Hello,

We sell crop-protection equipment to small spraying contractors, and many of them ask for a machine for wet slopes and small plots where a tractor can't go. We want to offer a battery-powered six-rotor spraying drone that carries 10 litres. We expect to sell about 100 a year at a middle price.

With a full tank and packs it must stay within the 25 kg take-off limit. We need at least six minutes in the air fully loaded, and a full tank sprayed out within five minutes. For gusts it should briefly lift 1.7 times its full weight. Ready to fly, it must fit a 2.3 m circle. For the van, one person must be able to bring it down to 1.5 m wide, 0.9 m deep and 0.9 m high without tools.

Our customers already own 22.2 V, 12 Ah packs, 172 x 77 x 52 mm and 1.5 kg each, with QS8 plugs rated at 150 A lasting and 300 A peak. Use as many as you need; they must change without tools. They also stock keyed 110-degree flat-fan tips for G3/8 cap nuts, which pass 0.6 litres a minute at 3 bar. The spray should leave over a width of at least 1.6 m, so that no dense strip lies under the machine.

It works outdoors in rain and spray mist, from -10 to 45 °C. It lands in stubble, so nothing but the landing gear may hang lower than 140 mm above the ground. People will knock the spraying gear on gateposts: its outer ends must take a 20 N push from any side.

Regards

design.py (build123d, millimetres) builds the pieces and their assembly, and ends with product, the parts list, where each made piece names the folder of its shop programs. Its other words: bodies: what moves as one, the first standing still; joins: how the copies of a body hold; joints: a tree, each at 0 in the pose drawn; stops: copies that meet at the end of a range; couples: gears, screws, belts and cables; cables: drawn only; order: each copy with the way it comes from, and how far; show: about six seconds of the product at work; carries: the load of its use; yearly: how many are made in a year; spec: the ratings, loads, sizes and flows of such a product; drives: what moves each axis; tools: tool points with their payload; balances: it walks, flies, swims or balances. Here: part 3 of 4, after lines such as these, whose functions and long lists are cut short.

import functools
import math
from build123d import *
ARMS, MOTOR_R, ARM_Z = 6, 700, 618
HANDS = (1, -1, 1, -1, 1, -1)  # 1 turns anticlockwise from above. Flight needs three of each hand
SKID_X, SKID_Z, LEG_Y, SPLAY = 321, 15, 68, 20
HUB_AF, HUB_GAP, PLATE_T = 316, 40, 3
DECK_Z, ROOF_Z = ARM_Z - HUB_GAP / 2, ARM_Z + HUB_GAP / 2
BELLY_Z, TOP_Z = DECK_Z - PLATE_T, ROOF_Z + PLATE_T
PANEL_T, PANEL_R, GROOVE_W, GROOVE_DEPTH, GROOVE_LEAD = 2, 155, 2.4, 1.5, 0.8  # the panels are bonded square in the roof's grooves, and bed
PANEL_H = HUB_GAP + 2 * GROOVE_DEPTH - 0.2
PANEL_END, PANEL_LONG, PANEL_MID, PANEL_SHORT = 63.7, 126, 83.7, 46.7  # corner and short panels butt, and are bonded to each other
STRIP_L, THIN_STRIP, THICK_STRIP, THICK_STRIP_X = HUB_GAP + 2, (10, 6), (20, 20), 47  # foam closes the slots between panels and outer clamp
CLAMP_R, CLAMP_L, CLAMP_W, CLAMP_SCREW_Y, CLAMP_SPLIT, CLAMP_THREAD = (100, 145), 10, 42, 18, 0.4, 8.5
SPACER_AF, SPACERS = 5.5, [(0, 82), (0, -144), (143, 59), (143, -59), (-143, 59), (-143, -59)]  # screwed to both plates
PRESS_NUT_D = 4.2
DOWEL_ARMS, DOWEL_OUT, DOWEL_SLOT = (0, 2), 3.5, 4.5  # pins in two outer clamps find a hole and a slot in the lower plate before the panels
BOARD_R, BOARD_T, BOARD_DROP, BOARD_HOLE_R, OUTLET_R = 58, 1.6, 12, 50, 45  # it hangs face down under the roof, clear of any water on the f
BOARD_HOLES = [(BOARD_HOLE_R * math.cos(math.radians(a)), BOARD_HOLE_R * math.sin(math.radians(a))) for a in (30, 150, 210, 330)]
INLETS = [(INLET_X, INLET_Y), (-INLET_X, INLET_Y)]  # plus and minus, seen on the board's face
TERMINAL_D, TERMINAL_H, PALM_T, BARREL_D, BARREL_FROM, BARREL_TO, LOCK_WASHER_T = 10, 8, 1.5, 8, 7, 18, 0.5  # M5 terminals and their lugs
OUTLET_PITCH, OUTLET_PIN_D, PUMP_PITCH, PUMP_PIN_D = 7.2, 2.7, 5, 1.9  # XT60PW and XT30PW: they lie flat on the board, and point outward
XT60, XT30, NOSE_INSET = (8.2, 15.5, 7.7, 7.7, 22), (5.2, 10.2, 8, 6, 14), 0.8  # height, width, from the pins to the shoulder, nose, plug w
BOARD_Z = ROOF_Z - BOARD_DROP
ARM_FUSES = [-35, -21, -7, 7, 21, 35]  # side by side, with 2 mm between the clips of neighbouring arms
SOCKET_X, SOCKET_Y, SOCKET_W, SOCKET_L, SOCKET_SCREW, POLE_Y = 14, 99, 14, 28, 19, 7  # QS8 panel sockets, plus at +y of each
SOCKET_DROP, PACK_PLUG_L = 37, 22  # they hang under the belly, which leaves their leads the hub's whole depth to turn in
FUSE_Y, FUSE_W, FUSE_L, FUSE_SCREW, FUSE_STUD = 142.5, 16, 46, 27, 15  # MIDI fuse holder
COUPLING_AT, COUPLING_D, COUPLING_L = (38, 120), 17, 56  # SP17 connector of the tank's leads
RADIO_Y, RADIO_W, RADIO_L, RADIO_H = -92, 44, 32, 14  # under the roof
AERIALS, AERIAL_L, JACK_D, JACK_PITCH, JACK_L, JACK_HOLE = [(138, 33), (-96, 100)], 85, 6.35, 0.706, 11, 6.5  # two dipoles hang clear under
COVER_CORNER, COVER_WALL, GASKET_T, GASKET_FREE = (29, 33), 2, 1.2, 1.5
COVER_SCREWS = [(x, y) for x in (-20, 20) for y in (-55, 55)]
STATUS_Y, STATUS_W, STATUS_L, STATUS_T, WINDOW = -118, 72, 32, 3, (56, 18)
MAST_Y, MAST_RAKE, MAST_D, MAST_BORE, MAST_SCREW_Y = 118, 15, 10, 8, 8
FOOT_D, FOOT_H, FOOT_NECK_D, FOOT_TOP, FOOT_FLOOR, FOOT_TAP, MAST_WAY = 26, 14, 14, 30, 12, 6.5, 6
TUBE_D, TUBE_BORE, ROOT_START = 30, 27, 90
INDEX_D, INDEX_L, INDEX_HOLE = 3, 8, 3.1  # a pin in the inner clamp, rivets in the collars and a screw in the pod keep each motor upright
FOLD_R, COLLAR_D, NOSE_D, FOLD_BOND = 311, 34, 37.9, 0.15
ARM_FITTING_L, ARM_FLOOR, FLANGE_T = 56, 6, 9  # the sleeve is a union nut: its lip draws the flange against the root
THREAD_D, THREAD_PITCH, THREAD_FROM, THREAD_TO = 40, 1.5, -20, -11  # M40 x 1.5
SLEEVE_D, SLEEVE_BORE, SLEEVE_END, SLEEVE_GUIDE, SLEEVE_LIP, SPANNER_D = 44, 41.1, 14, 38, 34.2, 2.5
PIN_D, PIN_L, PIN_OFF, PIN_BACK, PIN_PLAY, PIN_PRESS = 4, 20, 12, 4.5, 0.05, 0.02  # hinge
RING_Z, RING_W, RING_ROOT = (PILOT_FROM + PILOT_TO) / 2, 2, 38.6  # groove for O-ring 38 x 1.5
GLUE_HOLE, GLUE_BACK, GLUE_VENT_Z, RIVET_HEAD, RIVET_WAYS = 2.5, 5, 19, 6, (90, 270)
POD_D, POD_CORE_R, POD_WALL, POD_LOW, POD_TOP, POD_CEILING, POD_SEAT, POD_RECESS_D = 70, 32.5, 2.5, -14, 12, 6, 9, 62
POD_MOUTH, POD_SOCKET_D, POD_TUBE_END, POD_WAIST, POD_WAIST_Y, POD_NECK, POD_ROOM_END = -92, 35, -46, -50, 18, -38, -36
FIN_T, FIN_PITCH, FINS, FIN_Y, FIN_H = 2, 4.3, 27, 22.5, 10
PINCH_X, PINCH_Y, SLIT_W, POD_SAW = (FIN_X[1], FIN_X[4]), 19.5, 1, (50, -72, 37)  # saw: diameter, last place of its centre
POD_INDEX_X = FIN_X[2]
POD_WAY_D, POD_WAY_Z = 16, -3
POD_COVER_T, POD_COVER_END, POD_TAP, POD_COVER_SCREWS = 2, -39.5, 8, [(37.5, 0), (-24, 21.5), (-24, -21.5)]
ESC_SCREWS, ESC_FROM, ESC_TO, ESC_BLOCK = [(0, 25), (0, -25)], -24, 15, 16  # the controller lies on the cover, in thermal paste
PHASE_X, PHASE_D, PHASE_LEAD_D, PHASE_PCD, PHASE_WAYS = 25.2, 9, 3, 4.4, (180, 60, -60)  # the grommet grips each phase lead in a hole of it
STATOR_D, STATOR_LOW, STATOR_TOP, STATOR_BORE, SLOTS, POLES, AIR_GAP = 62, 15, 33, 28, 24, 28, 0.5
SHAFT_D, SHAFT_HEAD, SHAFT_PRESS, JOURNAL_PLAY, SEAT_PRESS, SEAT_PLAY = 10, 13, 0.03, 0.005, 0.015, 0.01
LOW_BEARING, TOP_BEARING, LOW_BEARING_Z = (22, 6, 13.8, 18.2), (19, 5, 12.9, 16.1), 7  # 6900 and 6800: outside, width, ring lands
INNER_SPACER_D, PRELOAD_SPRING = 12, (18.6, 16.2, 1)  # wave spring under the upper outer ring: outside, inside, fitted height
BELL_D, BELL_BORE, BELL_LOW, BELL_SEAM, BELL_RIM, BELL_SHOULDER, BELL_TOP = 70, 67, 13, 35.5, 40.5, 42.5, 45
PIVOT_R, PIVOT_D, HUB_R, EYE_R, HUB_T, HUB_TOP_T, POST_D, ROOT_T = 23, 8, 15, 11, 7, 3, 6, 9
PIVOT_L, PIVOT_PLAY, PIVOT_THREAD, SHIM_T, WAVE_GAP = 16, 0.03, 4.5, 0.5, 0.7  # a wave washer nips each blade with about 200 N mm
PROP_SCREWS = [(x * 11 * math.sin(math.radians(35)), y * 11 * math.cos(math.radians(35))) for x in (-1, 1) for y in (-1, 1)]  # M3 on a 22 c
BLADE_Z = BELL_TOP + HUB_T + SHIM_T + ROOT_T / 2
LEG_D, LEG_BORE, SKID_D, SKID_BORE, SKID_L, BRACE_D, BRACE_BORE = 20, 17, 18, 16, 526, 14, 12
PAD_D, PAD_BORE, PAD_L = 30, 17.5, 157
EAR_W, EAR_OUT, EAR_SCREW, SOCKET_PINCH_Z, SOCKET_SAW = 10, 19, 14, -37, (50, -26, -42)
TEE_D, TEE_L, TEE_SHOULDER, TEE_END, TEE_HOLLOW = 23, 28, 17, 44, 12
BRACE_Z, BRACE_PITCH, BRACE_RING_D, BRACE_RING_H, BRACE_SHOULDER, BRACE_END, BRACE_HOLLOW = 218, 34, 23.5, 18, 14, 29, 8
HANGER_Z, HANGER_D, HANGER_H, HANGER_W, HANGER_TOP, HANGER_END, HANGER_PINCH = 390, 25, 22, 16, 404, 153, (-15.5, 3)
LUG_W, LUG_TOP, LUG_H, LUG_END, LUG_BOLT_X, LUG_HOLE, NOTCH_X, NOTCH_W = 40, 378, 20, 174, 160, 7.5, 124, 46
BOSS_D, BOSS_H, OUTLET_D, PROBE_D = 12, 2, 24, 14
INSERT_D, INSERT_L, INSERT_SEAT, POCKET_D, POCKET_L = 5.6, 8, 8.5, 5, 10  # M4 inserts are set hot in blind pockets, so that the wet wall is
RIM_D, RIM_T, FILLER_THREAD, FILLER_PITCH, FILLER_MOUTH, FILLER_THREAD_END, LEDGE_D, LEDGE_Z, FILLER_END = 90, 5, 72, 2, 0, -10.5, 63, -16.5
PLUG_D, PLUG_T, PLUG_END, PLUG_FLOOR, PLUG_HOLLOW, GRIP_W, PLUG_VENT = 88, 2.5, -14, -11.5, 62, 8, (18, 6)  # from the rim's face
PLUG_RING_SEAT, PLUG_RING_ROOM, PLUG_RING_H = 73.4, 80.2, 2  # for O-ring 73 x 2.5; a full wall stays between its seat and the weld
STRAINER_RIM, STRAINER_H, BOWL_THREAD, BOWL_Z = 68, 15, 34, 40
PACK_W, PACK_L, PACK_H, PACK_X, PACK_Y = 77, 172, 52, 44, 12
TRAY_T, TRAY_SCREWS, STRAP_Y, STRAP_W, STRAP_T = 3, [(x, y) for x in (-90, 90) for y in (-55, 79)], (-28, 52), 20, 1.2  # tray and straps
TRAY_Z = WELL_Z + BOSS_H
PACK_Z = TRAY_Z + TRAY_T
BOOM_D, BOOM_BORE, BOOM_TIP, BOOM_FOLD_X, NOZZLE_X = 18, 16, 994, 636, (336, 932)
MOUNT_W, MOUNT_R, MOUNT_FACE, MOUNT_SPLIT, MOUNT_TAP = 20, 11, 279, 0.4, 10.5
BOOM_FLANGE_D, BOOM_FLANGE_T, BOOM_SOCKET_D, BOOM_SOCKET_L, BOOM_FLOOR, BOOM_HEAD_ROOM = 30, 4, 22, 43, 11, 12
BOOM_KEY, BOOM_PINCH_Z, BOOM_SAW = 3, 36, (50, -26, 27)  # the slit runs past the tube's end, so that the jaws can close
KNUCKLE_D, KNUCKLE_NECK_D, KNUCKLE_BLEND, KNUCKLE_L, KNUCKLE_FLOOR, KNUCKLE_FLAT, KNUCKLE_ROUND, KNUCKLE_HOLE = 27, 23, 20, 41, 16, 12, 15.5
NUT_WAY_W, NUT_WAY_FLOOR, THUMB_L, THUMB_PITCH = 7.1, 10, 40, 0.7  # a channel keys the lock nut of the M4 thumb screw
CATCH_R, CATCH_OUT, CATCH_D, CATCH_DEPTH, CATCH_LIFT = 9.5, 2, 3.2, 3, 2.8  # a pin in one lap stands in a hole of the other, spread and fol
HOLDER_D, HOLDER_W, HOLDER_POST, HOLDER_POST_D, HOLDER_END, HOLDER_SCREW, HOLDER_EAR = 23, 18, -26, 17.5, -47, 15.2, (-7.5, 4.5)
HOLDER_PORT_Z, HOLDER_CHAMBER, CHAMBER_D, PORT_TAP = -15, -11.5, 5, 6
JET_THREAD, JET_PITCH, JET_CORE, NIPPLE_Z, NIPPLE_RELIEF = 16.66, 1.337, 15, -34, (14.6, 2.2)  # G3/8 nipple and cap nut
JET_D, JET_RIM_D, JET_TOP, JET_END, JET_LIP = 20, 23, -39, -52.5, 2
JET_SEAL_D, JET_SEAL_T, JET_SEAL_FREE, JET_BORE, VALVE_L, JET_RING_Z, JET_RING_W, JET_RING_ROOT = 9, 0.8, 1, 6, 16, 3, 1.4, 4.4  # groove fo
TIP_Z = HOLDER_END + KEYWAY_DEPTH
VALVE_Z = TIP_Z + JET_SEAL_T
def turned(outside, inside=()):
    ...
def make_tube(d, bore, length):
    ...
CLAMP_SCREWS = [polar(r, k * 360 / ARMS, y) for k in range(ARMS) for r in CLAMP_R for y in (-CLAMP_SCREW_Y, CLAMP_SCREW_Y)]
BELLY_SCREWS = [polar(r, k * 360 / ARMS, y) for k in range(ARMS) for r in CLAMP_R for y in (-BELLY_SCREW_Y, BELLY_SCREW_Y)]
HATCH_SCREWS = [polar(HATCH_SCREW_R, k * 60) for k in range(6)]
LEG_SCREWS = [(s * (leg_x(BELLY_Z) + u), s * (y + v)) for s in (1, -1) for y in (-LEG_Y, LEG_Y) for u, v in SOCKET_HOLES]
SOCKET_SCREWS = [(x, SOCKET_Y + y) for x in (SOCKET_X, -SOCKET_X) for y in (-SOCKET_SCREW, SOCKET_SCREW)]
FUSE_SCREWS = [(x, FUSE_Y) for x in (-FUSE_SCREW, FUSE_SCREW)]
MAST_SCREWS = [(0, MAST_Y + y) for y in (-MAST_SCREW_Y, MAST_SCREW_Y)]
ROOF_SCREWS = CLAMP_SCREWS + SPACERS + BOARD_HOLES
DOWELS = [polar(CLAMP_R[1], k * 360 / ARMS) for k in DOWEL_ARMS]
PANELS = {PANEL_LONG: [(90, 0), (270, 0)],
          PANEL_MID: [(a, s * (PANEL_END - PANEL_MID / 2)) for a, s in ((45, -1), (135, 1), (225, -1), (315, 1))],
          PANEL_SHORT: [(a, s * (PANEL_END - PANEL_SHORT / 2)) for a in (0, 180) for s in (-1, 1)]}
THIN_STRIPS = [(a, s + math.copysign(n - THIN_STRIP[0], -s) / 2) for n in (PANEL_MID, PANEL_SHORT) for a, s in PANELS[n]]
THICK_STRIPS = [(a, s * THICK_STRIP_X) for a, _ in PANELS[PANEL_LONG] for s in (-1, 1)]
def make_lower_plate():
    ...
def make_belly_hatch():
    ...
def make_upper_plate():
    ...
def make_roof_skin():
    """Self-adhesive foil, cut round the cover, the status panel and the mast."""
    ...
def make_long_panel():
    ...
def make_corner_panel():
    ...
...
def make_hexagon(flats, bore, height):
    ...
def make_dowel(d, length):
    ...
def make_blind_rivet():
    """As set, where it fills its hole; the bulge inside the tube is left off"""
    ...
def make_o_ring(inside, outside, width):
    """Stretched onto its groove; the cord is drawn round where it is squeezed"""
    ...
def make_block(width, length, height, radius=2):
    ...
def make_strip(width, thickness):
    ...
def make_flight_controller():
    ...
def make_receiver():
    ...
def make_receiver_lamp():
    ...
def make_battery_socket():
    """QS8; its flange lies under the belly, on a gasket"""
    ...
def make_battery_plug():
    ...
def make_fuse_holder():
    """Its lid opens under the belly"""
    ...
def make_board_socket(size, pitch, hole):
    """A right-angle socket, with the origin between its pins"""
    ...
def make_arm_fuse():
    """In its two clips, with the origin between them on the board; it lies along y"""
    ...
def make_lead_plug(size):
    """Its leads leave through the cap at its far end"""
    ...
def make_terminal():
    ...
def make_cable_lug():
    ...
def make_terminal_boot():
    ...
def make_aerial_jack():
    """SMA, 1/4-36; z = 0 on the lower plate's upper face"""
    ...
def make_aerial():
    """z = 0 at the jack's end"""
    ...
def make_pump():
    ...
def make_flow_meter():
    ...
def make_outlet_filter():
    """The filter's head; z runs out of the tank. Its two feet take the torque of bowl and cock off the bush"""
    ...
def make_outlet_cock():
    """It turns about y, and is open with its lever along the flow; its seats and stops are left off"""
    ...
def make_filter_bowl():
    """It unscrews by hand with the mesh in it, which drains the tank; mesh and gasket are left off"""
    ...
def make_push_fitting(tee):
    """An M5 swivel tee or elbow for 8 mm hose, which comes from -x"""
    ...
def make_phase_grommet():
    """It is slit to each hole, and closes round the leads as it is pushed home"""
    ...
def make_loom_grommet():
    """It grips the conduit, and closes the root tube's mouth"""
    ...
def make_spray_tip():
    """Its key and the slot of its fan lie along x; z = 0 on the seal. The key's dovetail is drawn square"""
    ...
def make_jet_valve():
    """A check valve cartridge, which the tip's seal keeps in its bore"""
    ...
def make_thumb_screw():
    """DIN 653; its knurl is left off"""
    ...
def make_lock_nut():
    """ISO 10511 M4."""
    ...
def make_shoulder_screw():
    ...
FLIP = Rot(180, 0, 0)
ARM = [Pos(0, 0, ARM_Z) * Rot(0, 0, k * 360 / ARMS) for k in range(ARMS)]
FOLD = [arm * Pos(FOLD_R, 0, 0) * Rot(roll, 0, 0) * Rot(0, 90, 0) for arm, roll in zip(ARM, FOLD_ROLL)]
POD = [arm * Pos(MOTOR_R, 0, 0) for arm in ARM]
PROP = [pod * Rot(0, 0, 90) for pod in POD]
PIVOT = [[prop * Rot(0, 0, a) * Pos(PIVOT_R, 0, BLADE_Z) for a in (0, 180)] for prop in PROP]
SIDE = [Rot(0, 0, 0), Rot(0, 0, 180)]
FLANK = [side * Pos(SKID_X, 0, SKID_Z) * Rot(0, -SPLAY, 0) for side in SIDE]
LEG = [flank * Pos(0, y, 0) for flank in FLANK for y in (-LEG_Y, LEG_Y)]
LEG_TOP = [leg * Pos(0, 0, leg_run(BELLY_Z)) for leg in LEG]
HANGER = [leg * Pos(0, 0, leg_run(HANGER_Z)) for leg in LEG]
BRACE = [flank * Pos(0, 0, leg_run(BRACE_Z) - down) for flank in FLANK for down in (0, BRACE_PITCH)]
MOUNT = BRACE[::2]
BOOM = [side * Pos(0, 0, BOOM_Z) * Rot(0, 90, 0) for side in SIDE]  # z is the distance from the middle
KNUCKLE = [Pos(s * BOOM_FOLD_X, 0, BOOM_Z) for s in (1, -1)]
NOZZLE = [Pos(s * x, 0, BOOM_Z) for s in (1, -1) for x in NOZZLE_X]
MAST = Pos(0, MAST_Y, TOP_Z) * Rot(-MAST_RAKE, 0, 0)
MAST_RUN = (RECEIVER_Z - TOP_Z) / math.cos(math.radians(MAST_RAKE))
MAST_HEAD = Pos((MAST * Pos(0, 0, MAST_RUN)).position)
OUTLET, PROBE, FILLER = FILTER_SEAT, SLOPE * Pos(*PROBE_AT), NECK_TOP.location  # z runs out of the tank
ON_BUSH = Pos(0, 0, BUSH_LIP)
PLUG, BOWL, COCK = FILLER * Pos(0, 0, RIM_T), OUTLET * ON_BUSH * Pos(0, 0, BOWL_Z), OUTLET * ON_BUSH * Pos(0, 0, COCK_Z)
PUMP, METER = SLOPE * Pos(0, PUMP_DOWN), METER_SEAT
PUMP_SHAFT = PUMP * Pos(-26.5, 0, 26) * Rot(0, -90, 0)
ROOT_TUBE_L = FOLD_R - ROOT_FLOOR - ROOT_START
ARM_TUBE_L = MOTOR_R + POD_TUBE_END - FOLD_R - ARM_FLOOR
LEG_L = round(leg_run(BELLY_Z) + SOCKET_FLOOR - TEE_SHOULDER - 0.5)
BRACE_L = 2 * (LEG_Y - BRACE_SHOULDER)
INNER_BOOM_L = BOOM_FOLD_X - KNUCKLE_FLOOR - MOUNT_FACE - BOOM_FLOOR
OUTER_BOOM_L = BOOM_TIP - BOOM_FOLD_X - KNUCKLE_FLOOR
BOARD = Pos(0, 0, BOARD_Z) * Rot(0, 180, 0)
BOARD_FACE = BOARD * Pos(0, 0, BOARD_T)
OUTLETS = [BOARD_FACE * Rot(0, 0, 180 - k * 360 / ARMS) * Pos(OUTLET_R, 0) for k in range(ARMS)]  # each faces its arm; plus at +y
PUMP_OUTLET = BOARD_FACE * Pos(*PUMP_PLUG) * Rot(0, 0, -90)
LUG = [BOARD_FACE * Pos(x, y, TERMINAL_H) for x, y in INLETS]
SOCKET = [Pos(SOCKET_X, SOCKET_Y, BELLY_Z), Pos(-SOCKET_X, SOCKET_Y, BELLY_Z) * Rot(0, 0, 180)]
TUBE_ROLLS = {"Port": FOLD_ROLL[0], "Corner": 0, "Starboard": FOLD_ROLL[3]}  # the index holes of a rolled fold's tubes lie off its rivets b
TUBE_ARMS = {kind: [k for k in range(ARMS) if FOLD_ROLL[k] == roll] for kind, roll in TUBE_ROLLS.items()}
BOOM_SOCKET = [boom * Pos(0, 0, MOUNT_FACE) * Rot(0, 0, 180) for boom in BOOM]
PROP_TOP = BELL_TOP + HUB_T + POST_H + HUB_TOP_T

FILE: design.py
if __name__ == "__main__":
    lower_clamp, upper_clamp, spacer = make_lower_clamp(), make_upper_clamp(), make_hexagon(SPACER_AF, 3, HUB_GAP)
    panels = {PANEL_LONG: make_long_panel(), PANEL_MID: make_corner_panel(), PANEL_SHORT: make_short_panel()}
    walls = {n: [Rot(0, 0, a) * Pos(PANEL_R - PANEL_T / 2, s, ROOF_Z + GROOVE_DEPTH - PANEL_H / 2) * Plane.YZ.location * panels[n] for a, s in places] for n, places in PANELS.items()}
    thin_strip, thick_strip, aerial, aerial_jack, aerial_nut = make_strip(*THIN_STRIP), make_strip(*THICK_STRIP), make_aerial(), make_aerial_jack(), make_hexagon(8, JACK_D, 2)
    root_fitting, arm_fitting, lock_sleeve = make_root_fitting(), make_arm_fitting(), make_lock_sleeve()
    pod_base, pod_cover, carrier, bell_cap, flux_ring, shaft = make_pod_base(), make_pod_cover(), make_stator_carrier(), make_bell_cap(), make_flux_ring(), make_motor_shaft()
    stator, magnets, controller = make_stator(), make_magnet_ring(), make_speed_controller()
    prop_hub, top_plate, ccw_blade, cw_blade, blade_bush = make_propeller_hub(), make_hub_top_plate(), make_ccw_blade(), make_cw_blade(), make_blade_bush()
    leg_socket, skid_tee, brace_tee, tank_clamp, skid_pad = make_leg_socket(), make_skid_tee(), make_brace_tee(), make_tank_clamp(), make_skid_pad()
    boom_mount, mount_cap, boom_socket, knuckle, holder, nozzle = make_boom_mount(), make_mount_cap(), make_boom_socket(), make_boom_knuckle(), make_nozzle_holder(), make_nozzle_cap()
    root_tube, arm_tube = ({kind: make(roll) for kind, roll in TUBE_ROLLS.items()} for make in (make_root_tube, make_arm_tube))
    root_tubes = {kind: [FOLD[k] * Pos(0, 0, ROOT_START - FOLD_R) * root_tube[kind] for k in arms] for kind, arms in TUBE_ARMS.items()}
    arm_tubes = {kind: [FOLD[k] * Pos(0, 0, ARM_FLOOR) * arm_tube[kind] for k in arms] for kind, arms in TUBE_ARMS.items()}
    leg_tube, skid_tube, brace_tube = make_tube(LEG_D, LEG_BORE, LEG_L), make_tube(SKID_D, SKID_BORE, SKID_L), make_tube(BRACE_D, BRACE_BORE, BRACE_L)
    inner_boom, outer_boom = make_tube(BOOM_D, BOOM_BORE, INNER_BOOM_L), make_tube(BOOM_D, BOOM_BORE, OUTER_BOOM_L)
    cap = {size: make_screw("cap", *size) for size in ((3, 8), (3, 10), (3, 12), (3, 20), (3, 25), (4, 30), (5, 8), (5, 12), (5, 20))}

    button = {size: make_screw("button", *size) for size in ((3, 8), (3, 10), (3, 30), (4, 8), (4, 10))}
    roof_screw, pivot_screw, lug_spacer = make_screw("sunk", 3, 8), make_shoulder_screw(), make_tube(6, 4.3, LUG_H)
    pin, index_pin, rivet, wave_washer = make_dowel(PIN_D, PIN_L), make_dowel(INDEX_D, INDEX_L), make_blind_rivet(), make_tube(16, 8.4, WAVE_GAP)
    fold_ring, shim, wide_washer, spring_washer = make_o_ring(RING_ROOT, SLEEVE_BORE, 1.5), make_tube(16, PIVOT_D + 0.2, SHIM_T), make_tube(12, 4.3, 1), make_tube(9, 4.3, LOCK_WASHER_T)
    low_inner, low_outer = make_tube(LOW_BEARING[2], SHAFT_D, LOW_BEARING[1]), make_tube(LOW_BEARING[0], LOW_BEARING[2] + 0.2, LOW_BEARING[1])
    top_inner, top_outer = make_tube(TOP_BEARING[2], SHAFT_D, TOP_BEARING[1]), make_tube(TOP_BEARING[0], TOP_BEARING[2] + 0.2, TOP_BEARING[1])
    press_nut = turned([(PRESS_NUT_D, -1.5), (PRESS_NUT_D, 0), (5.6, 0), (5.6, 1.5)], [(3, -1.5), (3, 1.5)])
    insert = turned([(INSERT_D, -INSERT_L), (INSERT_D, 0)], [(4, -INSERT_L), (4, 0)])
    inner_spacer, preload_spring = make_tube(INNER_SPACER_D, SHAFT_D + 0.05, TOP_BEARING_Z - LOW_SHOULDER), make_tube(*PRELOAD_SPRING)
    terminal, cable_lug, lock_washer, boot = make_terminal(), make_cable_lug(), make_tube(10, 5.3, LOCK_WASHER_T), make_terminal_boot()
    pillar, thumb_screw, lock_nut = make_hexagon(SPACER_AF, 3, BOARD_DROP), make_thumb_screw(), make_lock_nut()
    battery, strap, battery_socket, battery_plug = make_battery(), make_strap(), make_battery_socket(), make_battery_plug()
    arm_socket, arm_plug, arm_fuse = make_board_socket(XT60, OUTLET_PITCH, OUTLET_PIN_D), make_lead_plug(XT60), make_arm_fuse()
    tee, elbow, lamp, grommet, loom_grommet = make_push_fitting(True), make_push_fitting(False), make_receiver_lamp(), make_phase_grommet(), make_loom_grommet()
    jet_tip, jet_valve, jet_seal, jet_ring = make_spray_tip(), make_jet_valve(), make_tube(JET_SEAL_D, 4, JET_SEAL_FREE), make_o_ring(JET_RING_ROOT, JET_BORE, 1)
    tank_socket = turned([(19, -11), (19, -2.5), (22, -2.5), (22, 0), (COUPLING_D, 0), (COUPLING_D, 9), (13, 9), (13, 12)])
    tank_plug = turned([(10, -COUPLING_L), (14, -46), (20, -42), (20, -22), (24.6, -22), (24.6, -3)], [(0, -COUPLING_L), (0, -11), (19, -11), (19, -3)])
    hole, floor = PLUG_VENT[1], PLUG_END - PLUG_FLOOR
    vent = turned([(hole - 2, floor - 2.5), (hole + 1.2, floor - 0.5), (hole, floor), (hole, 0), (10, 0), (10, 1.5)], [(0, floor - 2.5), (0, floor - 1.5), (3, -1), (3, 1.5)])
    pod_bush = make_tube(POD_WAY_D + 0.4, POD_WAY_D - 3, POD_ROOM_END - POD_TUBE_END)
    pump_rotor = turned([(42, 0), (42, 24), (38, 26)], [(8.1, 0), (8.1, 20), (0, 20), (0, 26)])
    probe = turned([(6, -13), *barbed_stem(PROBE_D), (16, 0), (16, 7)])
    ALONG_Y, OUT = Rot(-90, 0, 0), Rot(0, 90, 0)
    assembly = Compound(children=[
        Pos(0, 0, BELLY_Z) * make_lower_plate(),  # Lower plate-1
        Pos(0, 0, ROOF_Z) * make_upper_plate(),  # Upper plate-1
        *walls[PANEL_LONG],  # Long panel
        *walls[PANEL_MID],  # Corner panel
        *walls[PANEL_SHORT],  # Short panel
        *[Rot(0, 0, a) * Pos(PANEL_R - PANEL_T / 2, s, ARM_Z) * thin_strip for a, s in THIN_STRIPS],  # Thin foam strip
        *[Rot(0, 0, a) * Pos(PANEL_R - PANEL_T / 2, s, ARM_Z) * thick_strip for a, s in THICK_STRIPS],  # Thick foam strip
        *[arm * FLIP * Plane.YZ.offset(r).location * lower_clamp for arm in ARM for r in CLAMP_R],  # Lower clamp
        *[arm * Plane.YZ.offset(r).location * upper_clamp for arm in ARM for r in CLAMP_R],  # Upper clamp
        *[Pos(x, y, DECK_Z) * spacer for x, y in SPACERS],  # Spacer
        *[Pos(x, y, TOP_Z) * roof_screw for x, y in ROOF_SCREWS],  # Roof screw, thread lock
        Pos(0, 0, TOP_Z) * make_roof_skin(),  # Roof skin-1
        *[arm * Pos(CLAMP_R[0], 0, HUB_GAP / 2 - INDEX_L) * index_pin for arm in ARM],  # Index pin
        *[Pos(x, y, DECK_Z - DOWEL_OUT) * index_pin for x, y in DOWELS],  # Plate pin
        *[Pos(x, y, DECK_Z) * FLIP * cap[3, 25] for x, y in CLAMP_SCREWS],  # Clamp screw, thread lock
        *[Pos(x, y, BELLY_Z) * FLIP * button[3, 8] for x, y in SPACERS + BELLY_SCREWS],  # Belly screw, thread lock
        Pos(0, 0, BELLY_Z - PLATE_T) * make_belly_hatch(),  # Belly hatch-1
        *[Pos(x, y, BELLY_Z - PLATE_T) * FLIP * button[3, 8] for x, y in HATCH_SCREWS],  # Hatch screw, thread lock
        Pos(0, 0, TOP_Z + GASKET_T) * make_cover(),  # Cover-1
        Pos(0, 0, TOP_Z + (GASKET_T - GASKET_FREE) / 2) * make_cover_gasket(),  # Cover gasket-1
        *[Pos(x, y, TOP_Z + GASKET_T + 3) * cap[3, 10] for x, y in COVER_SCREWS],  # Cover screw, thread lock
        *[place * press_nut for place in [*[Pos(x, y, ROOF_Z) * FLIP for x, y in COVER_SCREWS], *[Pos(x, y, DECK_Z) for x, y in HATCH_SCREWS]]],  # Press nut
        Pos(0, STATUS_Y, TOP_Z) * make_status_panel(),  # Status panel-1
        Pos(0, STATUS_Y, TOP_Z - 8) * make_block(WINDOW[0] - 6, WINDOW[1] - 3, 8),  # Status lamp-1
        Pos(0, 0, TOP_Z) * make_block(40, 52, 3),  # Damping pad-1
        Pos(0, 0, TOP_Z + 3) * make_flight_controller(),  # Flight controller-1
        Pos(0, RADIO_Y, ROOF_Z - RADIO_H) * make_block(RADIO_W, RADIO_L, RADIO_H),  # Radio receiver-1
        *[Pos(x, y, DECK_Z) * aerial_jack for x, y in AERIALS],  # Aerial jack
        *[Pos(x, y, BELLY_Z) * FLIP * aerial_nut for x, y in AERIALS],  # Aerial nut
        *[Pos(x, y, DECK_Z - JACK_L) * aerial for x, y in AERIALS],  # Aerial
        BOARD * make_power_board(),  # Power board-1
        *[Pos(x, y, BOARD_Z) * pillar for x, y in BOARD_HOLES],  # Board pillar
        *[BOARD_FACE * Pos(x, y) * button[3, 8] for x, y in BOARD_HOLES],  # Board screw, thread lock
        *[BOARD_FACE * Pos(x, y) * terminal for x, y in INLETS],  # Power terminal
        *[lug * cable_lug for lug in LUG],  # Cable lug
        *[lug * Pos(0, 0, PALM_T) * lock_washer for lug in LUG],  # Terminal washer
        *[lug * Pos(0, 0, PALM_T + LOCK_WASHER_T) * cap[5, 8] for lug in LUG],  # Terminal screw
        *[BOARD_FACE * Pos(x, y) * boot for x, y in INLETS],  # Terminal boot
        *[outlet * arm_socket for outlet in OUTLETS],  # Arm socket
        *[outlet * arm_plug for outlet in OUTLETS],  # Arm plug
        *[BOARD_FACE * Pos(x, 0) * arm_fuse for x in ARM_FUSES],  # Arm fuse
        PUMP_OUTLET * make_board_socket(XT30, PUMP_PITCH, PUMP_PIN_D),  # Pump socket-1
        PUMP_OUTLET * make_lead_plug(XT30),  # Pump plug-1
        *[place * battery_socket for place in SOCKET],  # Battery socket
        *[Pos(x, y, DECK_Z) * button[3, 8] for x, y in SOCKET_SCREWS],  # Socket screw, thread lock
        *[place * Pos(0, 0, -SOCKET_DROP) * battery_plug for place in SOCKET],  # Battery plug
        Pos(0, FUSE_Y, DECK_Z) * make_fuse_holder(),  # Main fuse-1
        *[Pos(x, y, BELLY_Z) * FLIP * button[3, 8] for x, y in FUSE_SCREWS],  # Fuse screw, thread lock
        Pos(*COUPLING_AT, BELLY_Z) * tank_socket,  # Tank socket-1
        Pos(*COUPLING_AT, DECK_Z) * make_hexagon(22, COUPLING_D, 4),  # Socket nut-1
        Pos(*COUPLING_AT, BELLY_Z) * tank_plug,  # Tank plug-1
        MAST * make_mast_foot(),  # Mast foot-1
        *[Pos(x, y, ROOF_Z) * FLIP * button[3, 8] for x, y in MAST_SCREWS],  # Mast screw, thread lock
        MAST * Pos(0, 0, FOOT_FLOOR) * make_tube(MAST_D, MAST_BORE, MAST_RUN - FOOT_FLOOR - 4),  # Mast tube-1
        MAST_HEAD * make_receiver_seat(),  # Receiver seat-1
        MAST_HEAD * make_receiver(),  # Satellite receiver-1
        *[MAST_HEAD * side * Pos(0, 0, 6.5) * lamp for side in SIDE],  # Receiver lamp
        *root_tubes["Port"],  # Port root tube
        *root_tubes["Corner"],  # Corner root tube
        *root_tubes["Starboard"],  # Starboard root tube
        *[arm * Pos(ROOT_START, 0, 0) * OUT * loom_grommet for arm in ARM],  # Loom grommet
        *[fold * root_fitting for fold in FOLD],  # Root fitting
        *[fold * Pos(PIN_OFF, -PIN_L / 2, -PIN_BACK) * ALONG_Y * pin for fold in FOLD],  # Hinge pin
        *[fold * arm_fitting for fold in FOLD],  # Arm fitting
        *[fold * Pos(0, 0, RING_Z) * fold_ring for fold in FOLD],  # Fold O-ring
        *[fold * lock_sleeve for fold in FOLD],  # Lock sleeve
        *arm_tubes["Port"],  # Port arm tube
        *arm_tubes["Corner"],  # Corner arm tube
        *arm_tubes["Starboard"],  # Starboard arm tube
        *[fold * radial(z, a) * Pos(0, 0, COLLAR_D / 2) * rivet for fold in FOLD for z in (ROOT_RIVET_Z, ARM_RIVET_Z) for a in RIVET_WAYS],  # Collar rivet
        *[pod * pod_base for pod in POD],  # Pod base
        *[pod * Pos(x, PINCH_Y, FIN_H) * cap[3, 20] for pod in POD for x in PINCH_X],  # Pod pinch screw, thread lock
        *[pod * Pos(POD_INDEX_X, -FIN_Y) * Plane.XZ.location * button[3, 10] for pod in POD],  # Pod index screw, thread lock
        *[pod * Pos(POD_TUBE_END, 0, POD_WAY_Z) * OUT * pod_bush for pod in POD],  # Pod bush
        *[pod * Pos(PHASE_X, 0, POD_CEILING) * grommet for pod in POD],  # Grommet
        *[pod * Pos(0, 0, POD_LOW) * controller for pod in POD],  # Speed controller
        *[pod * Pos(x, y, POD_LOW - POD_COVER_T) * FLIP * button[3, 8] for pod in POD for x, y in ESC_SCREWS],  # Controller screw, thread lock
        *[pod * Pos(0, 0, POD_LOW - POD_COVER_T) * pod_cover for pod in POD],  # Pod cover
        *[pod * Pos(x, y, POD_LOW - POD_COVER_T) * FLIP * button[3, 8] for pod in POD for x, y in POD_COVER_SCREWS],  # Pod cover screw, locking patch
        *[pod * carrier for pod in POD],  # Stator carrier
        *[pod * Pos(x, y, POD_CEILING) * FLIP * cap[3, 8] for pod in POD for x, y in CARRIER_SCREWS],  # Motor screw, thread lock
        *[pod * Pos(0, 0, STATOR_LOW) * stator for pod in POD],  # Stator
        *[pod * Pos(0, 0, LOW_BEARING_Z) * low_outer for pod in POD],  # Lower bearing outer
        *[pod * Pos(0, 0, LOW_BEARING_Z) * low_inner for pod in POD],  # Lower bearing inner
        *[pod * Pos(0, 0, LOW_SHOULDER) * inner_spacer for pod in POD],  # Bearing spacer
        *[pod * Pos(0, 0, TOP_SHOULDER) * preload_spring for pod in POD],  # Bearing wave washer
        *[pod * Pos(0, 0, TOP_BEARING_Z) * top_outer for pod in POD],  # Upper bearing outer
        *[pod * Pos(0, 0, TOP_BEARING_Z) * top_inner for pod in POD],  # Upper bearing inner
        *[prop * shaft for prop in PROP],  # Motor shaft
        *[prop * bell_cap for prop in PROP],  # Bell cap
        *[prop * flux_ring for prop in PROP],  # Flux ring
        *[prop * Pos(0, 0, STATOR_LOW) * magnets for prop in PROP],  # Rotor magnets
        *[prop * Pos(0, 0, LOW_BEARING_Z - 1) * wide_washer for prop in PROP],  # Shaft washer
        *[prop * Pos(0, 0, LOW_BEARING_Z - 1) * FLIP * button[4, 8] for prop in PROP],  # Shaft screw, thread lock
        *[prop * Pos(0, 0, BELL_TOP) * prop_hub for prop in PROP],  # Propeller hub
        *[prop * Pos(0, 0, PROP_TOP - HUB_TOP_T) * top_plate for prop in PROP],  # Hub top plate
        *[prop * Pos(x, y, PROP_TOP) * button[3, 30] for prop in PROP for x, y in PROP_SCREWS],  # Propeller screw, thread lock
        *[pivot * Pos(0, 0, PROP_TOP - BLADE_Z) * pivot_screw for pair in PIVOT for pivot in pair],  # Pivot screw, thread lock
        *[pivot * Pos(0, 0, z) * shim for pair in PIVOT for pivot in pair for z in (-ROOT_T / 2 - SHIM_T, ROOT_T / 2)],  # Blade washer
        *[pivot * Pos(0, 0, ROOT_T / 2 + SHIM_T) * wave_washer for pair in PIVOT for pivot in pair],  # Blade wave washer
        *[pivot * ccw_blade for pair in PIVOT[0::2] for pivot in pair],  # Propeller blade CCW
        *[pivot * cw_blade for pair in PIVOT[1::2] for pivot in pair],  # Propeller blade CW
        *[pivot * blade_bush for pair in PIVOT for pivot in pair],  # Blade bush
        *[top * leg_socket for top in LEG_TOP],  # Leg socket
        *[Pos(x, y, DECK_Z) * button[4, 10] for x, y in LEG_SCREWS],  # Leg screw, thread lock
        *[top * Pos(-EAR_SCREW, -EAR_W / 2, SOCKET_PINCH_Z) * Plane.XZ.location * cap[3, 12] for top in LEG_TOP],  # Socket pinch screw, thread lock
        *[leg * Pos(0, 0, TEE_SHOULDER) * leg_tube for leg in LEG],  # Leg tube
        *[leg * skid_tee for leg in LEG],  # Skid tee
        *[flank * Pos(0, -SKID_L / 2, 0) * ALONG_Y * skid_tube for flank in FLANK],  # Skid tube
        *[flank * side * Pos(0, SKID_L / 2 - PAD_L, 0) * ALONG_Y * skid_pad for flank in FLANK for side in SIDE],  # Skid pad
        *[brace * Pos(0, -BRACE_L / 2, 0) * ALONG_Y * brace_tube for brace in BRACE],  # Brace tube
        *[brace * side * Pos(0, -LEG_Y, 0) * brace_tee for brace in BRACE for side in SIDE],  # Brace tee
        *[hanger * tank_clamp for hanger in HANGER],  # Tank clamp
        *[hanger * Pos(HANGER_PINCH[0], -HANGER_W / 2, HANGER_PINCH[1]) * Plane.XZ.location * cap[3, 12] for hanger in HANGER],  # Clamp pinch screw, thread lock
        make_tank(),  # Tank-1
        *[Pos(x, y, LUG_TOP - LUG_H - 1) * FLIP * cap[4, 30] for x, y in LUGS],  # Tank bolt, thread lock
        *[Pos(x, y, LUG_TOP - LUG_H - 1) * wide_washer for x, y in LUGS],  # Tank washer
        *[Pos(x, y, LUG_TOP - LUG_H) * lug_spacer for x, y in LUGS],  # Lug spacer
        FILLER * make_filler_rim(),  # Filler rim-1
        FILLER * Pos(0, 0, LEDGE_Z) * make_strainer(),  # Strainer-1
        PLUG * make_filler_plug(),  # Filler plug-1
        PLUG * Pos(0, 0, -PLUG_RING_H / 2) * make_o_ring(PLUG_RING_SEAT, PLUG_RING_SEAT + 5, 2.5),  # Plug O-ring-1
        PLUG * Pos(PLUG_VENT[0], 0, PLUG_FLOOR) * vent,  # Vent valve-1
        *[place * insert for place in INSERTS],  # Tank insert
        *[place * Pos(0, 0, TRAY_T) * button[4, 10] for place in INSERTS],  # Tank screw, thread lock
        Pos(0, 0, TRAY_Z) * make_battery_tray(),  # Battery tray-1
        *[Pos(x, PACK_Y, PACK_Z) * battery for x in (PACK_X, -PACK_X)],  # Battery
        *[Pos(0, y, TRAY_Z + (PACK_H + TRAY_T) / 2) * strap for y in STRAP_Y],  # Battery strap
        PUMP * make_pump(),  # Pump-1
        PUMP_SHAFT * pump_rotor,  # Pump rotor-1
        METER * make_flow_meter(),  # Flow meter-1
        PROBE * make_bush(PROBE_D),  # Probe bush-1
        PROBE * ON_BUSH * probe,  # Level probe-1
        OUTLET * make_bush(OUTLET_D),  # Outlet bush-1
        OUTLET * ON_BUSH * make_outlet_filter(),  # Outlet filter-1
        COCK * make_outlet_cock(),  # Outlet cock-1
        BOWL * make_filter_bowl(),  # Filter bowl-1
        *[mount * boom_mount for mount in MOUNT],  # Boom mount
        *[mount * mount_cap for mount in MOUNT],  # Mount cap
        *[mount * Pos(-MOUNT_R, 0, -BRACE_PITCH / 2) * Rot(0, -90, 0) * cap[5, 20] for mount in MOUNT],  # Mount screw, thread lock
        *[place * boom_socket for place in BOOM_SOCKET],  # Boom socket
        *[place * Pos(-EAR_SCREW, -EAR_W / 2, BOOM_PINCH_Z) * Plane.XZ.location * cap[3, 12] for place in BOOM_SOCKET],  # Boom pinch screw, thread lock
        *[boom * Pos(0, 0, MOUNT_FACE + BOOM_FLANGE_T) * cap[5, 12] for boom in BOOM],  # Boom screw, thread lock
        *[boom * Pos(0, 0, MOUNT_FACE + BOOM_FLOOR) * inner_boom for boom in BOOM],  # Inner boom tube
        *[boom * Pos(0, 0, BOOM_FOLD_X + KNUCKLE_FLOOR) * outer_boom for boom in BOOM],  # Outer boom tube
        *[place * Rot(0, s * way * 90, 0) * knuckle for place, s in zip(KNUCKLE, (1, -1)) for way in (1, -1)],  # Boom knuckle
        *[place * Rot(0, s * 90, 0) * Pos(CATCH_OUT, *CATCH_PIN) * Rot(0, -90, 0) * index_pin for place, s in zip(KNUCKLE, (1, -1))],  # Catch pin
        *[place * Pos(0, 0, KNUCKLE_FLAT) * wide_washer for place in KNUCKLE],  # Knuckle washer
        *[place * Pos(0, 0, KNUCKLE_FLAT + 1) * spring_washer for place in KNUCKLE],  # Knuckle wave washer
        *[place * Pos(0, 0, KNUCKLE_FLAT + 1 + LOCK_WASHER_T) * thumb_screw for place in KNUCKLE],  # Thumb screw
        *[place * Pos(0, 0, -NUT_WAY_FLOOR) * FLIP * Rot(0, 0, 90) * lock_nut for place in KNUCKLE],  # Knuckle nut
        *[place * holder for place in NOZZLE],  # Nozzle holder
        *[place * Pos(0, HOLDER_SCREW, HOLDER_EAR[1]) * cap[3, 12] for place in NOZZLE],  # Holder screw
        *[place * Pos(0, HOLDER_W / 2, HOLDER_PORT_Z) * ALONG_Y * tee for place in NOZZLE[0::2]],  # Hose tee
        *[place * Pos(0, HOLDER_W / 2, HOLDER_PORT_Z) * ALONG_Y * side * elbow for place, side in zip(NOZZLE[1::2], SIDE)],  # Hose elbow
        *[place * Pos(0, 0, TIP_Z + (JET_SEAL_T - JET_SEAL_FREE) / 2) * jet_seal for place in NOZZLE],  # Nozzle seal
        *[place * nozzle for place in NOZZLE],  # Nozzle cap
        *[place * Pos(0, 0, TIP_Z) * jet_tip for place in NOZZLE],  # Spray tip
        *[place * Pos(0, 0, VALVE_Z + 0.1) * jet_valve for place in NOZZLE],  # Anti-drip valve
        *[place * Pos(0, 0, VALVE_Z + 0.1 + JET_RING_Z) * jet_ring for place in NOZZLE],  # Nozzle O-ring
    ])


# ================================================================ product
def named(name, count, first=0):
    return [f"{name}-{first + k + 1}" for k in range(count)]


def share(k, *names):
    """The copies of the k-th set; a name may come with its number in a set."""
    return [copy for n in names for name, per in [n if isinstance(n, tuple) else (n, 1)] for copy in named(name, per, k * per)]


def at(place, x=0, y=0, z=0):
    return [round(v, 3) for v in (place * Pos(x, y, z)).position]


def way(place, x=0, y=0, z=1):
    return [round(v, 6) for v in ((place * Pos(x, y, z)).position - place.position).normalized()]


def put(copies, place, direction, travel):
    return {"put": [copies] if isinstance(copies, str) else copies, "from": way(place, *direction), "travel": travel}


def via(body, place, point, direction):
    return [body, at(place, *point), way(place, *direction)]


def cable(d, finish, *through):
    return {"d": d, "finish": finish, "through": list(through)}


def made(material, finish, **more):
    return {"material": material, "finish": finish, **more}


def carbon(d, bore, length, more=""):
    return {"bought": f"carbon-fibre tube {d} x {bore}, roll-wrapped, {length:.0f} long{more}", "material": "carbon fibre", "finish": "#2b2b2d plastic",
            "grams": round(math.pi / 4 * (d * d - bore * bore) * length * 1.55e-3, 1)}

def tube_of(k, name):
    """The copy that is the k-th arm's root tube or arm tube."""
    return next(f"{kind} {name}-{arms.index(k) + 1}" for kind, arms in TUBE_ARMS.items() if k in arms)


def unit(name, grams, finish="black plastic", **more):
    return {"bought": name, "grams": grams, "finish": finish, **more}


def seal(name, grams):
    return unit(f"{name}, FKM", grams, "black rubber", material="rubber FKM")


def screw(size):
    return {"bought": f"{size} stainless", "finish": "blackened steel"}


def thread(male, d, pitch, start, end, x=0, y=0):
    return {"male": male, "d": d, "pitch": pitch, "from": [x, y, start], "to": [x, y, end]}


HERE, X, Y, Z, NX, NY, NZ = Pos(), (1, 0, 0), (0, 1, 0), (0, 0, 1), (-1, 0, 0), (0, -1, 0), (0, 0, -1)
LAMINATE, ALLOY, BRIGHT, BLACK, CARBON = "phenolic laminate", "aluminium 6061-T6", "aluminium", "black anodised", "#2b2b2d plastic"
MADE = {
    "Lower plate": made(LAMINATE, CARBON), "Upper plate": made(LAMINATE, CARBON), "Belly hatch": made(LAMINATE, CARBON), "Battery tray": made(LAMINATE, CARBON),
    "Long panel": made(LAMINATE, CARBON), "Corner panel": made(LAMINATE, CARBON), "Short panel": made(LAMINATE, CARBON), "Roof skin": made("PET", CARBON),
    "Lower clamp": made(ALLOY, BRIGHT), "Upper clamp": made(ALLOY, BRIGHT), "Cover": made("PA12", CARBON), "Cover gasket": made("rubber EPDM", "black rubber"),
    "Status panel": made("acrylic", "#8c8c8c plastic"), "Power board": made("FR4", "green plastic"), "Mast foot": made(ALLOY, BLACK), "Receiver seat": made("PA12", "black plastic"),
    "Root fitting": made(ALLOY, BRIGHT, threads=[thread(True, THREAD_D, THREAD_PITCH, THREAD_TO, THREAD_FROM)]), "Arm fitting": made(ALLOY, BRIGHT),
    "Lock sleeve": made(ALLOY, BRIGHT, threads=[thread(False, THREAD_D, THREAD_PITCH, NUT_FROM, NUT_TO)]),
    "Pod base": made("aluminium A356", "black paint"), "Pod cover": made(ALLOY, BLACK), "Stator carrier": made(ALLOY, BLACK), "Bell cap": made(ALLOY, BLACK),
    "Flux ring": made("mild steel S235", "black paint"), "Motor shaft": made("stainless steel 420", "stainless steel"),
    "Propeller hub": made(ALLOY, BLACK), "Hub top plate": made(ALLOY, BLACK),
    "Propeller blade CCW": made("PA6-GF30", CARBON), "Propeller blade CW": made("PA6-GF30", CARBON),
    "Leg socket": made(ALLOY, BRIGHT), "Skid tee": made(ALLOY, BRIGHT), "Brace tee": made(ALLOY, BLACK), "Tank clamp": made(ALLOY, BRIGHT), "Skid pad": made("foam", "#2b2b2d rubber"),
    "Tank": made("HDPE", "white plastic"), "Filler rim": made("HDPE", "white plastic", threads=[thread(False, FILLER_THREAD, FILLER_PITCH, FILLER_MOUTH, FILLER_THREAD_END)]),
    "Filler plug": made("HDPE", "black plastic", threads=[thread(True, FILLER_THREAD, FILLER_PITCH, PLUG_END, PLUG_THREAD_Z)]),
    "Boom mount": made(ALLOY, BLACK), "Mount cap": made(ALLOY, BLACK), "Boom socket": made(ALLOY, BLACK), "Boom knuckle": made(ALLOY, BLACK),
    "Nozzle holder": made("acetal (POM)", "black plastic", threads=[thread(True, JET_THREAD, JET_PITCH, HOLDER_END, NIPPLE_FROM)]),
    "Nozzle cap": made("acetal (POM)", "black plastic", threads=[thread(False, JET_THREAD, JET_PITCH, JET_TOP, JET_THREAD_END)]),
}
MOTOR_NAME = "frameless brushless outrunner motor 6218, 24 slots, 28 magnets, 150 rpm/V, 44 V, 2000 W peak"
PUMP_NAME = "brushless motor with diaphragm pump, 44 V 60 W, 5 L/min, 3500 rpm, with driver, check valves, 4 bar bypass valve and outlet tee"
FILTER_NAME = "flanged tank outlet with barbed 20 mm stem, quarter-turn shut-off valve, 50-mesh filter in a screw-on bowl, and push-in port for 12 mm hose"
BOUGHT = {
    **{f"{kind} {name}": carbon(TUBE_D, TUBE_BORE, length, f", glass outer ply at the ends, three {INDEX_HOLE} holes, {kind.lower()} pattern")  # the glass keeps the carbon off the aluminium
       for kind in TUBE_ROLLS for name, length in (("root tube", ROOT_TUBE_L), ("arm tube", ARM_TUBE_L))},
    "Leg tube": carbon(LEG_D, LEG_BORE, LEG_L), "Skid tube": carbon(SKID_D, SKID_BORE, SKID_L), "Brace tube": carbon(BRACE_D, BRACE_BORE, BRACE_L), "Mast tube": carbon(MAST_D, MAST_BORE, MAST_RUN - FOOT_FLOOR - 4),
    "Inner boom tube": carbon(BOOM_D, BOOM_BORE, INNER_BOOM_L), "Outer boom tube": carbon(BOOM_D, BOOM_BORE, OUTER_BOOM_L),
    "Clamp screw, thread lock": screw("ISO4762 M3x25"), "Hatch screw, thread lock": screw("ISO7380 M3x8"), "Belly screw, thread lock": screw("ISO7380 M3x8"),
    "Spacer": unit("aluminium hexagon spacer M3 x 40, female both ends", 2, BLACK, threads=[thread(False, 3, 0.5, 0, 10), thread(False, 3, 0.5, HUB_GAP, HUB_GAP - 10)]),
    "Cover screw, thread lock": screw("ISO4762 M3x10"), "Board screw, thread lock": screw("ISO7380 M3x8"), "Socket screw, thread lock": screw("ISO7380 M3x8"),
    "Mast screw, thread lock": screw("ISO7380 M3x8"), "Pod pinch screw, thread lock": screw("ISO4762 M3x20"), "Controller screw, thread lock": screw("ISO7380 M3x8"),
    "Pod cover screw, locking patch": screw("ISO7380 M3x8"), "Motor screw, thread lock": screw("ISO4762 M3x8"), "Shaft screw, thread lock": screw("ISO7380 M4x8"),
    "Propeller screw, thread lock": screw("ISO7380 M3x30"), "Leg screw, thread lock": screw("ISO7380 M4x10"), "Socket pinch screw, thread lock": screw("ISO4762 M3x12"),
    "Clamp pinch screw, thread lock": screw("ISO4762 M3x12"), "Tank bolt, thread lock": screw("ISO4762 M4x30"), "Tank screw, thread lock": screw("ISO7380 M4x10"),
    "Mount screw, thread lock": screw("ISO4762 M5x20"), "Boom screw, thread lock": screw("ISO4762 M5x12"), "Fuse screw, thread lock": screw("ISO7380 M3x8"), "Holder screw": screw("ISO4762 M3x12"),
    "Roof screw, thread lock": screw("ISO10642 M3x8"), "Pod index screw, thread lock": screw("ISO7380 M3x10"), "Boom pinch screw, thread lock": screw("ISO4762 M3x12"),
    "Terminal screw": screw("ISO4762 M5x8"), "Terminal washer": {"bought": "DIN137 M5 stainless", "finish": "stainless steel"},
    "Blade wave washer": unit("wave spring washer 8.4 x 16 x 0.25, stainless, 1.5 free, 80 N at 0.7", 0.3, "stainless steel", material="stainless steel"),
    "Power terminal": unit("solder-in screw terminal M5, tinned brass, 180 A", 6, "nickel", material="brass C360", threads=[thread(False, 5, 0.8, TERMINAL_H, 1.5)]),
    "Cable lug": unit("crimped ring lug M5 for 8 AWG, tinned copper, sleeved", 4, "nickel", material="copper"),
    "Terminal boot": unit("insulating boot for an M5 terminal and its lug, silicone", 1.2, "black rubber", material="rubber silicone"),
    **{name: {"bought": f"ISO2338 {INDEX_D}x{INDEX_L}", "finish": "stainless steel"} for name in ("Index pin", "Plate pin", "Catch pin")},
    **{name: unit(f"self-adhesive closed-cell EPDM foam strip {width} x {thickness}, {STRIP_L} long", grams, "black rubber", material="foam")
       for name, (width, thickness), grams in (("Thin foam strip", THIN_STRIP, 0.3), ("Thick foam strip", THICK_STRIP, 2))},
    "Collar rivet": unit("blind rivet ISO 15983 3 x 8, stainless, black head, set wet in the adhesive", 0.4, "blackened steel", material="stainless steel"),
    "Bearing spacer": unit("ground spacer 10 x 12 x 15, stainless", 4, "stainless steel", material="stainless steel"),
    "Bearing wave washer": unit("bearing preload wave washer 16.2 x 18.6, stainless, 2 free, 30 N at 1", 0.2, "stainless steel", material="stainless steel"),
    "Press nut": unit("broaching nut M3 for laminate, knurled shank for a 4.2 hole, stainless", 0.3, "stainless steel", material="stainless steel", threads=[thread(False, 3, 0.5, 1.5, -1.5)]),
    "Thumb screw": unit(f"knurled thumb screw DIN 653 M4 x {THUMB_L}, stainless", 9, "blackened steel", material="stainless steel", threads=[thread(True, 4, THUMB_PITCH, 0, -THUMB_L)]),
    "Knuckle nut": screw("ISO10511 M4"), "Knuckle wave washer": screw("DIN137 M4"), "Knuckle washer": unit("wide washer ISO 7093 M4, stainless", 0.8, "blackened steel"),
    "Hinge pin": {"bought": f"ISO2338 {PIN_D}x{PIN_L}", "finish": "stainless steel"},
    "Fold O-ring": {"bought": "ORING 38x1.5"}, "Plug O-ring": {"bought": "ORING 73x2.5"}, "Nozzle O-ring": {"bought": "ORING 4x1"},
    "Lower bearing outer": {"bought": "BEARING 6900"}, "Lower bearing inner": {"bought": "BEARING 6900"},  # both bearings 2RS, the pressed one C3; balls and seals are left off
    "Upper bearing outer": {"bought": "BEARING 6800"}, "Upper bearing inner": {"bought": "BEARING 6800"},
    "Pivot screw, thread lock": unit("low-head shoulder screw 8 x 16, M5, stainless", 8, "blackened steel", material="stainless steel",
                                     threads=[thread(True, 5, 0.8, -PIVOT_L, -PIVOT_L - PIVOT_THREAD)]),
    "Shaft washer": unit("wide washer ISO 7093 M4, stainless", 0.8, "stainless steel"), "Tank washer": unit("wide washer ISO 7093 M4, stainless", 0.8, "stainless steel"),
    "Lug spacer": unit("spacer tube 6 x 4.3 x 20, stainless", 2.2, "stainless steel", material="stainless steel"),
    "Blade bush": unit("knurled moulding bush 8 x 12 x 9, brass", 4.8, "brass", material="brass C360"),
    "Blade washer": unit("acetal washer 8.2 x 16 x 0.5", 0.1, material="acetal (POM)"),
    "Board pillar": unit("aluminium hexagon spacer M3 x 12, tapped through", 0.6, BLACK, threads=[thread(False, 3, 0.5, 0, BOARD_DROP)]),
    "Grommet": unit("slit sealing grommet for a 9 hole and three 3 mm leads", 0.4, "black rubber", material="rubber EPDM"),
    "Loom grommet": unit("tube-end grommet for a 27 bore and 11 mm conduit", 5, "black rubber", material="rubber EPDM"), "Pod bush": unit("rubber cable bush 16 x 13 x 10", 1, "black rubber", material="rubber EPDM"),
    "Tank insert": unit("knurled heat-set insert M4 x 8 for a 5.6 hole, stainless", 1, "stainless steel", material="stainless steel", threads=[thread(False, 4, 0.7, 0, -INSERT_L)]),
    "Vent valve": seal("push-in two-way vent valve for a 6 mm hole, opens inward at 5 mbar and outward at 30 mbar", 0.5),
    "Outlet bush": seal("top-hat sealing bush 24 x 20", 2), "Probe bush": seal("top-hat sealing bush 14 x 10", 1),
    "Stator": unit(MOTOR_NAME, 205, "copper"), "Rotor magnets": unit(MOTOR_NAME, 49, "nickel"),
    "Speed controller": unit("potted sensorless speed controller 12S 80 A with bullet sockets", 48, threads=[thread(False, 3, 0.5, 0, 8, x, y) for x, y in ESC_SCREWS]),
    "Flight controller": unit("flight controller 5 V 3 W with gyroscopes, accelerometers and barometer", 60), "Damping pad": unit("self-adhesive damping pad 40 x 52 x 3", 2, "grey rubber", material="foam"),
    "Radio receiver": unit("diversity radio receiver 2.4 GHz 5 V, two aerial ports", 16), "Status lamp": unit("status LED module 5 V 1 W", 9, "white plastic"),
    "Aerial jack": unit("sealed SMA bulkhead jack on a coaxial pigtail", 3, "brass", material="brass C360", threads=[thread(True, JACK_D, JACK_PITCH, 0, -JACK_L)]),
    "Aerial nut": unit("SMA bulkhead nut 1/4-36", 0.4, "brass", material="brass C360", threads=[thread(False, JACK_D, JACK_PITCH, 0, 2)]),
    "Aerial": unit("half-wave dipole aerial 2.4 GHz, 2 dBi, SMA", 7, threads=[thread(False, JACK_D, JACK_PITCH, 5, 0)]),
    "Satellite receiver": unit("satellite receiver with compass 5 V, 68 mm, CAN", 47), "Receiver lamp": unit("satellite receiver with compass 5 V, 68 mm, CAN", 0.5, "white plastic"),
    "Arm socket": unit("XT60PW-F right-angle board socket, 60 A", 4, "yellow plastic"), "Arm plug": unit("XT60H-M plug with cap, 60 A", 4, "yellow plastic"),
    "Pump socket": unit("XT30PW-F right-angle board socket, 15 A", 1.5, "yellow plastic"), "Pump plug": unit("XT30U-M plug, sleeved, 15 A", 1.5, "yellow plastic"),
    "Battery socket": unit("QS8 panel socket, 150 A lasting, 300 A peak", 30, "black plastic", threads=[thread(False, 3, 0.5, 0, -5, y=y) for y in (-SOCKET_SCREW, SOCKET_SCREW)]),
    "Battery plug": unit("QS8-S anti-spark plug, 150 A lasting, 300 A peak", 24),
    "Arm fuse": unit("cartridge fuse 10 x 38 gG 32 A, 250 V dc, in a pair of solder-in board clips", 11, "white plastic"),
    "Main fuse": unit("MIDI fuse 150 A 58 V in a panel holder with lid", 28, threads=[thread(False, 3, 0.5, 0, 5, x=x) for x in (-FUSE_SCREW, FUSE_SCREW)]),
    "Tank socket": unit("SP17 panel socket, 9 poles, 5 A, IP68", 8, threads=[thread(True, COUPLING_D, 1, 9, 0), thread(True, 19, 1, -11, -3)]),
    "Socket nut": unit("lock nut M17 x 1, nylon", 1, material="PA6", threads=[thread(False, COUPLING_D, 1, 0, 4)]),
    "Tank plug": unit("SP17 cable plug with coupling ring and gland, 9 poles, 5 A, IP68", 18, threads=[thread(False, 19, 1, -3, -11)]),
    "Battery": unit("lithium-polymer battery 6S 22.2 V 12 Ah 25C, with protection board and thermistor", 1500, "#232325 plastic"),
    "Battery strap": unit("hook-and-loop battery strap 20 x 600", 10, "#232325 plastic", material="fabric"),
    "Strainer": unit("filler strainer basket 68 with lifting knob, 40 mesh", 8, material="PP"),
    "Outlet filter": unit(FILTER_NAME, 38, "grey plastic", threads=[thread(False, BOWL_THREAD, 1.5, BOWL_Z, BOWL_Z - 8)]), "Outlet cock": unit(FILTER_NAME, 7, "grey plastic"),
    "Filter bowl": unit(FILTER_NAME, 10, "grey plastic", threads=[thread(True, BOWL_THREAD, 1.5, -6, 0)]),
    "Pump": unit(PUMP_NAME, 270), "Pump rotor": unit(PUMP_NAME, 68, "black paint"), "Flow meter": unit("turbine flow meter 5 V, 0.3 to 6 L/min", 38),
    "Level probe": unit("liquid level probe 5 V with barbed 10 mm stem", 6),
    "Hose tee": unit("push-in swivel tee M5 with captive gasket, for 8 mm hose", 9, threads=[thread(True, 5, 0.8, 0, -4)]),
    "Hose elbow": unit("push-in swivel elbow M5 with captive gasket, for 8 mm hose", 7, threads=[thread(True, 5, 0.8, 0, -4)]),
    "Nozzle seal": seal("flat seal 4 x 9 x 1", 0.1),
    "Spray tip": unit("keyed flat-fan spray tip 110-015 for a G3/8 cap nut, acetal", 1.4, material="acetal (POM)"), "Anti-drip valve": unit("anti-drip check valve cartridge 6 x 16, 0.7 bar", 0.6),
}

SETS, BLADES = range(ARMS), [named(f"Propeller blade {'CCW' if HANDS[k] > 0 else 'CW'}", 2, k // 2 * 2) for k in range(ARMS)]
LOCK_BACK, BLADE_FOLD, ARM_FOLD, BOOM_FOLD = SLEEVE_TRAVEL / THREAD_PITCH * 360, 90, 90, 90
BOOM_LOOSE = round(CATCH_LIFT / THUMB_PITCH) * 360  # of the thumb screw: the laps part so far that the catch pin is free
BLADE_AHEAD, BLADE_BACK = 104, 103  # either way the thick root of a blade stops on a post of the hub
bodies, joints, couples, stops, drives, joins, cables, order = {"frame": []}, [], [], [], [], [], [], []
for k in SETS:
    n, pod, fold = k + 1, POD[k], FOLD[k]
    one = lambda name: tube_of(k, name) if name.endswith("tube") else f"{name}-{n}"
    rivets = share(k, ("Collar rivet", 4))
    bodies[f"arm {n}"] = [one("arm tube"), *rivets[2:], *share(
        k, "Arm fitting", "Pod base", "Pod bush", "Grommet", ("Pod pinch screw, thread lock", 2), "Pod index screw, thread lock", "Speed controller", ("Controller screw, thread lock", 2),
        "Pod cover", ("Pod cover screw, locking patch", 3), "Stator carrier", ("Motor screw, thread lock", 4), "Stator", "Lower bearing outer", "Bearing wave washer", "Upper bearing outer")]
    bodies[f"sleeve {n}"] = [one("Lock sleeve")]
    bodies[f"rotor {n}"] = share(k, "Motor shaft", "Bell cap", "Flux ring", "Rotor magnets", "Lower bearing inner", "Bearing spacer", "Upper bearing inner", "Shaft washer", "Shaft screw, thread lock",
                                 "Propeller hub", "Hub top plate", ("Propeller screw, thread lock", 4), ("Pivot screw, thread lock", 2), ("Blade washer", 4), ("Blade wave washer", 2))
    joints += [{"name": f"fold {n}", "type": "hinge", "on": "frame", "moves": f"arm {n}", "at": at(fold, PIN_OFF, 0, -PIN_BACK), "axis": way(fold, *Y), "range": [0, ARM_FOLD],
                "after": {f"lock {n}.turn": LOCK_BACK, f"blade {n}a": BLADE_FOLD, f"blade {n}b": -BLADE_FOLD}, "holds_by": [one("Lock sleeve"), one("Root fitting")]},
               {"name": f"lock {n}", "type": "turn-slide", "on": f"arm {n}", "moves": f"sleeve {n}", "at": at(fold), "axis": way(fold), "range": {"slide": [0, SLEEVE_TRAVEL], "turn": [0, LOCK_BACK]}},
               {"name": f"rotor {n}", "type": "hinge", "on": f"arm {n}", "moves": f"rotor {n}", "at": at(pod, z=STATOR_LOW), "axis": [0, 0, HANDS[k]]}]
    for tag, pivot, blade, bush, washer in zip("ab", PIVOT[k], BLADES[k], share(k, ("Blade bush", 2)), share(k, ("Blade washer", 4))[1::2]):
        bodies[f"blade {n}{tag}"] = [blade, bush]
        joins.append([blade, bush, "overmould"])
        joints.append({"name": f"blade {n}{tag}", "type": "hinge", "on": f"rotor {n}", "moves": f"blade {n}{tag}", "at": at(pivot), "axis": [0, 0, 1],
                       "range": sorted((-HANDS[k] * BLADE_BACK, HANDS[k] * BLADE_AHEAD)), "holds_by": [washer, blade]})  # it stays where it is put, until rotation pulls it straight
    couples.append({"follows": f"lock {n}.slide", "drive": f"lock {n}.turn", "ratio": THREAD_PITCH / 360, "between": [one("Lock sleeve"), one("Root fitting")]})
    stops += [*[{"joint": f"fold {n}", "at": end, "between": [one("Arm fitting"), one("Root fitting")]} for end in (0, ARM_FOLD)],
              {"joint": f"lock {n}.slide", "at": 0, "between": [one("Lock sleeve"), one("Arm fitting")]},
              {"joint": f"lock {n}.slide", "at": SLEEVE_TRAVEL, "between": [one("Lock sleeve"), rivets[2]]}]
    drives.append({"joint": f"rotor {n}", "by": [one("Stator"), one("Rotor magnets")], "rated": 1.5, "peak": 3.3, "speed": 36000})
    joins += [[one(a), one(b), how] for a, b, how in (
        ("root tube", "Root fitting", "glue"), ("Hinge pin", "Root fitting", "press"), ("arm tube", "Arm fitting", "glue"), ("Pod base", "arm tube", "clamp"), ("Pod bush", "Pod base", "press"), ("Grommet", "Pod base", "snap"),
        ("Stator", "Stator carrier", "glue"), ("Lower bearing outer", "Stator carrier", "press"), ("Loom grommet", "root tube", "press"), ("Arm plug", "Arm socket", "press"),
        ("Motor shaft", "Bell cap", "press"), ("Flux ring", "Bell cap", "glue"), ("Rotor magnets", "Flux ring", "glue"))]
    joins += [[rivet, one("Root fitting" if j < 2 else "Arm fitting"), "crimp"] for j, rivet in enumerate(rivets)]
    joins.append([one("Index pin"), f"Upper clamp-{2 * n - 1}", "press"])
    joins += [[one("Arm socket"), "Power board-1", "solder"], [one("Arm fuse"), "Power board-1", "solder"]]
    joins += [[half, one("root tube"), "clamp"] for half in share(k, ("Upper clamp", 2), ("Lower clamp", 2))]
